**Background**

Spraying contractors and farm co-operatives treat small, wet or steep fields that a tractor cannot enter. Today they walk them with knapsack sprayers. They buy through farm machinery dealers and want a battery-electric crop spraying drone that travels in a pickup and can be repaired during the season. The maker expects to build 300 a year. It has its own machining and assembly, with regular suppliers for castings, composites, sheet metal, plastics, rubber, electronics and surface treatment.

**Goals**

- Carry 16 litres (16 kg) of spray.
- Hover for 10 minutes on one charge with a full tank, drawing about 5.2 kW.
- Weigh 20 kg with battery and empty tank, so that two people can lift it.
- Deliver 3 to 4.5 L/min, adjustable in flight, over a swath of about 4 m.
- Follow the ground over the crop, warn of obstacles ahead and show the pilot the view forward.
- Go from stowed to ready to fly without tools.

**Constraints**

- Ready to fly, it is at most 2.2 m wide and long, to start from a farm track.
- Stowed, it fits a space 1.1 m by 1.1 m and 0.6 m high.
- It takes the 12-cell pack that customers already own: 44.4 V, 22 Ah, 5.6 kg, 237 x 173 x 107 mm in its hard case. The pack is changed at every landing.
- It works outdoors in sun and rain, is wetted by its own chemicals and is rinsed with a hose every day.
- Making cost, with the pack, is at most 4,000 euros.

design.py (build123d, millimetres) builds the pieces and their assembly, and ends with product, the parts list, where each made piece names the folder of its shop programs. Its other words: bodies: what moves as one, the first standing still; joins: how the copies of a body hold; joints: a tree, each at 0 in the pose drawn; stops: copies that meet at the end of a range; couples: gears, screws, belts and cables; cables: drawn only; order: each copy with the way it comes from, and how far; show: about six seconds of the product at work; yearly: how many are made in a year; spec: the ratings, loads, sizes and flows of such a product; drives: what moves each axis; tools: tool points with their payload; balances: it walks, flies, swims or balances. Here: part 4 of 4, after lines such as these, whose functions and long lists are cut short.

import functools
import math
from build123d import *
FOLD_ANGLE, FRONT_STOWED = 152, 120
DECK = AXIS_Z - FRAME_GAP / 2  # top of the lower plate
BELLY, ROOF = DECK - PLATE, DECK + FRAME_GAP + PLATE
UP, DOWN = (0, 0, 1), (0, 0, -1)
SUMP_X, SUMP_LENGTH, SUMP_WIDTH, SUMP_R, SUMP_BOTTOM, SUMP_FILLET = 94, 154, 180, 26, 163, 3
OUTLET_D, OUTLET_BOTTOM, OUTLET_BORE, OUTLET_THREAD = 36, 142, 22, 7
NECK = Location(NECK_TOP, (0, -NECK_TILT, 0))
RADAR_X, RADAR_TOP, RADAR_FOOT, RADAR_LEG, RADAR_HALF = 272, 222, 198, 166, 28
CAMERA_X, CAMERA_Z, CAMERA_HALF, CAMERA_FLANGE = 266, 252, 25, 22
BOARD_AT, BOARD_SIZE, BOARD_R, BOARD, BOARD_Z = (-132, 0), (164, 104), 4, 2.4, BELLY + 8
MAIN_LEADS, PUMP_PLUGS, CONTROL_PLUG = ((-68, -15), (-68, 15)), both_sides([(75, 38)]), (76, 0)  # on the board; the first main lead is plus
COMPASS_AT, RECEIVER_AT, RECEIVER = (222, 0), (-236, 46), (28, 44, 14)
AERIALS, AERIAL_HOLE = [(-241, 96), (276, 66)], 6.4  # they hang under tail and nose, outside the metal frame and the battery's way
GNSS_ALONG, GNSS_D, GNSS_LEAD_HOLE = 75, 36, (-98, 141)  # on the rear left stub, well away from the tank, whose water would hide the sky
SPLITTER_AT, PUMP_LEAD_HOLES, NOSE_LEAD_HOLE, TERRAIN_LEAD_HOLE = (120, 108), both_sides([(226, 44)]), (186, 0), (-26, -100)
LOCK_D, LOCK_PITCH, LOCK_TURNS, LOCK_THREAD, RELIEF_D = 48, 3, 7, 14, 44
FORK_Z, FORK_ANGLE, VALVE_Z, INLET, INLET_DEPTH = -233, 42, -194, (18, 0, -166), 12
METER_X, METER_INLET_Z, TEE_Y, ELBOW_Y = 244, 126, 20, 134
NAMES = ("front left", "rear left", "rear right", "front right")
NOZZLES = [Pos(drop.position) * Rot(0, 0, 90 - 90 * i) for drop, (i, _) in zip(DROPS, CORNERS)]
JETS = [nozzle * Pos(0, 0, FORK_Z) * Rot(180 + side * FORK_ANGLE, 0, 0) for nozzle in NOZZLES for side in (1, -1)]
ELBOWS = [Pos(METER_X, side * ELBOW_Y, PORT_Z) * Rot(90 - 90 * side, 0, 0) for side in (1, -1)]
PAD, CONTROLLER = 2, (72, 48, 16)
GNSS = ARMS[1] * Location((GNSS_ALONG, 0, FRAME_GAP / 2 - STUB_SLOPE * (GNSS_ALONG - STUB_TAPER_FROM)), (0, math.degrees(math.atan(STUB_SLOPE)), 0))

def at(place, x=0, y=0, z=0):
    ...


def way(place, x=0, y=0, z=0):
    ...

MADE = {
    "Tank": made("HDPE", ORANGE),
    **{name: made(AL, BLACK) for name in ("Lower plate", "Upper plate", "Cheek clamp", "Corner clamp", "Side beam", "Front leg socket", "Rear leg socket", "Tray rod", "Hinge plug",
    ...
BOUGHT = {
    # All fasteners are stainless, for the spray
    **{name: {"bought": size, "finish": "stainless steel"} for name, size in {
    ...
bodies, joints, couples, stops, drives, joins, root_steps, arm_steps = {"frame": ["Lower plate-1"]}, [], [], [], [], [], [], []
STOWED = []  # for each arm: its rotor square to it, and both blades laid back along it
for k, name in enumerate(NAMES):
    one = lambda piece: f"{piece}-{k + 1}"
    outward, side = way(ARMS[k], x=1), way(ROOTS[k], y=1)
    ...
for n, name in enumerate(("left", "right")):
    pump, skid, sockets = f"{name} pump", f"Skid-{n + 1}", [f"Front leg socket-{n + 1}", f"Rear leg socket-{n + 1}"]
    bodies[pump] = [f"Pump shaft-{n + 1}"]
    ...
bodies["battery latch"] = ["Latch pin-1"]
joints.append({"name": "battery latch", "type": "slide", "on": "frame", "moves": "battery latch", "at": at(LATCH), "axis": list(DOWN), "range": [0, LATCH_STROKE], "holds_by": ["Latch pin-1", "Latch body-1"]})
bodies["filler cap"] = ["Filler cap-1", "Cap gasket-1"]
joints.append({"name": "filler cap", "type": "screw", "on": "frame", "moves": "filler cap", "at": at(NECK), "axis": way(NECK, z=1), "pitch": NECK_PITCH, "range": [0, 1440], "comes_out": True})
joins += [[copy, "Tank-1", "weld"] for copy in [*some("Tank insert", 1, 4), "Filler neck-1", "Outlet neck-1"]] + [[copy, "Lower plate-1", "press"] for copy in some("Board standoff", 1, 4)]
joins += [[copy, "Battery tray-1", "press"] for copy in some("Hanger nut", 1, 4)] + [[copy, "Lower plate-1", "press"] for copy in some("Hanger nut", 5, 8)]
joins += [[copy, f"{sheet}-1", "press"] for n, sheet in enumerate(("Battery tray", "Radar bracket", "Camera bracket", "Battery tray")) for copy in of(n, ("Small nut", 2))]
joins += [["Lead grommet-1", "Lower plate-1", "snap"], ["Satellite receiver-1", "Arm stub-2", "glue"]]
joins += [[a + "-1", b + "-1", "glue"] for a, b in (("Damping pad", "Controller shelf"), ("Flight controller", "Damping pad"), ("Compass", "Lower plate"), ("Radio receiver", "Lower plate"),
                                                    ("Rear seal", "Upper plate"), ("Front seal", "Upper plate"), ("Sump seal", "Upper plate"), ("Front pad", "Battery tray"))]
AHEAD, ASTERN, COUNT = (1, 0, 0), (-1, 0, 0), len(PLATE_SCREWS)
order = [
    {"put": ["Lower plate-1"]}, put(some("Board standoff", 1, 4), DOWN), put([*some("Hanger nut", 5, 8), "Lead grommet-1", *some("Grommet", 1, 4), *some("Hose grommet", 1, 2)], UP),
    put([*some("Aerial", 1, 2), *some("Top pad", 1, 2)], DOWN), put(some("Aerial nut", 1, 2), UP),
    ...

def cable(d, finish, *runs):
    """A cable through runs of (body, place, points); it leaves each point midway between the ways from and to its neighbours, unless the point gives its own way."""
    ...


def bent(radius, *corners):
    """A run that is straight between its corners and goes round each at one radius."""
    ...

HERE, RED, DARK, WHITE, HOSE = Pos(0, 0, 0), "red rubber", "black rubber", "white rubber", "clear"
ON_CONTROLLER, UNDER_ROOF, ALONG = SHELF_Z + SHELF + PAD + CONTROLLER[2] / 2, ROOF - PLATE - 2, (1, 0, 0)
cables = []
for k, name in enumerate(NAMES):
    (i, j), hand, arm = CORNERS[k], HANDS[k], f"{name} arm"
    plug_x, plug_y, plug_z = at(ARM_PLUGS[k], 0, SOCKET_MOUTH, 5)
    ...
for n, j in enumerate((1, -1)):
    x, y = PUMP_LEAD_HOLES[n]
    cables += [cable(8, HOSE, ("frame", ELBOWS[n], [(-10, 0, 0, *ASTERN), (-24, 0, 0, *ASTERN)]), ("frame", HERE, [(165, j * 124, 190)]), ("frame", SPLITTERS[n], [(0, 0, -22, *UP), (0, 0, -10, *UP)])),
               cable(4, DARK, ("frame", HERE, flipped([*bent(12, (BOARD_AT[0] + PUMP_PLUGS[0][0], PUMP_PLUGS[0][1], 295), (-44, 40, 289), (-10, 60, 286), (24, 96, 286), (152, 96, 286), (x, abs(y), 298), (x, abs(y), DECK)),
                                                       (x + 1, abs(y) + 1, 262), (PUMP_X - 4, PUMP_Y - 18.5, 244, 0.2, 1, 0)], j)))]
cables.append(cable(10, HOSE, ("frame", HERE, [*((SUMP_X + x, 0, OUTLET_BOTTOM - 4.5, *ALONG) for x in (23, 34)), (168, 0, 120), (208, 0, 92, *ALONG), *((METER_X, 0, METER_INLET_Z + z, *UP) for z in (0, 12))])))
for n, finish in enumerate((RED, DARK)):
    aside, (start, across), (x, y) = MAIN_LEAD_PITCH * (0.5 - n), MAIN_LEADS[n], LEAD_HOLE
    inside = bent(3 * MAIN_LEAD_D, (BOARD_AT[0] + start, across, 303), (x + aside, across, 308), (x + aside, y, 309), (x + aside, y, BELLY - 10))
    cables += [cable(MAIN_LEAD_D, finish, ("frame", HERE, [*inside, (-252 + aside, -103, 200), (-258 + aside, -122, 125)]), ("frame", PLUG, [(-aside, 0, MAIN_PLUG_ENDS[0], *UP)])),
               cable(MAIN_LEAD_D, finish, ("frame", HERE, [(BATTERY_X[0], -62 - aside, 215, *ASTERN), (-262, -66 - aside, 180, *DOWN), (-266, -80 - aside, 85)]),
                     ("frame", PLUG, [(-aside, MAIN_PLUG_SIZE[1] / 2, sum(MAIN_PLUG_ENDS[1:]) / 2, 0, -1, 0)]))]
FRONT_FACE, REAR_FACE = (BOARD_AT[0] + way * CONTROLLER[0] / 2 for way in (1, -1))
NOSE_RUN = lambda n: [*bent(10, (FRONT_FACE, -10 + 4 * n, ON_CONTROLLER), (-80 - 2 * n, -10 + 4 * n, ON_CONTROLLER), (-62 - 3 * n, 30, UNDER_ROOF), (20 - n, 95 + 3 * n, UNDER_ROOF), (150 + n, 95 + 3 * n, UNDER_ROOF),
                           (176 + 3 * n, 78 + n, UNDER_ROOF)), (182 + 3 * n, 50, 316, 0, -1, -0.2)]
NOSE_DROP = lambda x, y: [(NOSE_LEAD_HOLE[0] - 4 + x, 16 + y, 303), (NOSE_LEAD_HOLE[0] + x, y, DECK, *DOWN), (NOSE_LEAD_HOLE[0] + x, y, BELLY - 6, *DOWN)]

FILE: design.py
cables += [cable(2.5, DARK, ("frame", HERE, points)) for points in (
    [*NOSE_RUN(0), *NOSE_DROP(-1.5, -0.9), (204, -10, 245), (224, -35, 227), (230, -35, 200), (232, -26, 176), (238, -14, 160, 0, 1, 0)],
    [*NOSE_RUN(1), *NOSE_DROP(0, 1.7), (222, 8, 232), (256, 36, 227), (278, 44, 210), (RADAR_X + 8, 33, 198, 0, -1, 0)],
    [*NOSE_RUN(2), *NOSE_DROP(1.5, -0.9), (222, -14, 254), (CAMERA_X, -34, CAMERA_Z, *ALONG)],
    [*NOSE_RUN(3), (208, 38, 298), (COMPASS_AT[0], 12, DECK + 4, 0, -1, 0)],
    [*bent(8, (BOARD_AT[0] + 10, CONTROLLER[1] / 2, ON_CONTROLLER), (BOARD_AT[0] + 10, 40, ON_CONTROLLER), (-116, 80, UNDER_ROOF), (-108, 110, UNDER_ROOF), (*GNSS_LEAD_HOLE, 306), (*GNSS_LEAD_HOLE, ROOF)),
     (-112, 145, ROOF + 9), (-150, 152, ROOF + 3), (-200, 163, ROOF + 2), (*at(GNSS, -GNSS_D / 2, 0, 4), *way(GNSS, x=1))],
    [*bent(8, (FRONT_FACE, -18, ON_CONTROLLER), (-70, -18, ON_CONTROLLER), (-70, -64, 298), (TERRAIN_LEAD_HOLE[0], -78, 291), (*TERRAIN_LEAD_HOLE, 291), (*TERRAIN_LEAD_HOLE, BELLY)),
     (-22, -97, 180, *DOWN), (-20, -80, 152, 0, 1, 0), (-20, -30, 152, 0, 1, 0)],
    [(REAR_FACE, 16, ON_CONTROLLER, *ASTERN), (-198, 34, 308), (RECEIVER_AT[0] + RECEIVER[0] / 2, RECEIVER_AT[1] - 6, DECK + 11, *ASTERN)],
    [(FRONT_FACE, 16, ON_CONTROLLER, *ALONG), (-68, 8, 311), (BOARD_AT[0] + CONTROL_PLUG[0], CONTROL_PLUG[1], BOARD_Z + BOARD + 6, *DOWN)])]
AERIAL_PORT = lambda x: [(x, RECEIVER_AT[1] + RECEIVER[1] / 2, DECK + 8), (x, RECEIVER_AT[1] + RECEIVER[1] / 2 + 8, DECK + 8)]
cables += [cable(2, DARK, ("frame", HERE, bent(6, *points, (*aerial, DECK + 20), (*aerial, BELLY + 8)))) for aerial, points in zip(AERIALS, (
    AERIAL_PORT(AERIALS[0][0]), [*AERIAL_PORT(-228), (-196, 82, UNDER_ROOF), (-130, 70, UNDER_ROOF - 2), (-100, 76, UNDER_ROOF), (0, 108, UNDER_ROOF), (152, 108, UNDER_ROOF), (194, 78, UNDER_ROOF)]))]

FLY = {f"{name} rotor": 2160 for name in NAMES} | {"left pump": 2160, "right pump": 2160}
product = {
    "name": "Agricultural crop spraying drone, four rotors, 16 litres",
    "yearly": 300,
    "pieces": {**{name: {"folder": name.lower().replace(" ", "_"), **piece} for name, piece in MADE.items()}, **BOUGHT},
    "bodies": bodies, "joins": joins, "joints": joints, "couples": couples, "stops": stops, "drives": drives, "cables": cables, "order": order,
    "balances": True,
    "tools": [{"on": "Tank-1", "at": [40, 0, 350], "payload_kg": 16}],
    "show": [{"move": FLY, "seconds": 3, "steady": True},
             {"move": {joint: value + 2160 * joint.endswith("rotor") for arm in STOWED for joint, value in arm.items()} | {f"{name} lock.turn": 360 * LOCK_TURNS for name in NAMES}, "seconds": 1.2},
             {"move": {"rear left fold": FOLD_ANGLE, "rear right fold": FOLD_ANGLE}, "seconds": 1.2},
             {"move": {"front left fold": FRONT_STOWED, "front right fold": FRONT_STOWED}, "seconds": 1.2}],
    "spec": {"grams": 20000, "volts": 44.4, "watts": 5200, "run_hours": 0.17, "use": "outdoor, wet",
             # The spray's way, in the three lengths that hoses join: through the tank, through meter and pump, and through a nozzle
             "flows": [{"of": "water", "bar": 0, "in": at(NECK, z=-8), "out": [SUMP_X + 32, 0, OUTLET_BOTTOM - 4.5], "bore": 5},
                       {"of": "water", "bar": 3.5, "in": [METER_X, 0, METER_INLET_Z + 2], "out": at(ELBOWS[0], x=-20), "bore": 5},
                       {"of": "water", "bar": 3.5, "in": at(NOZZLES[0], INLET[0], 0, INLET[2] - 2), "out": at(JETS[0], z=43), "bore": 3}]},
}
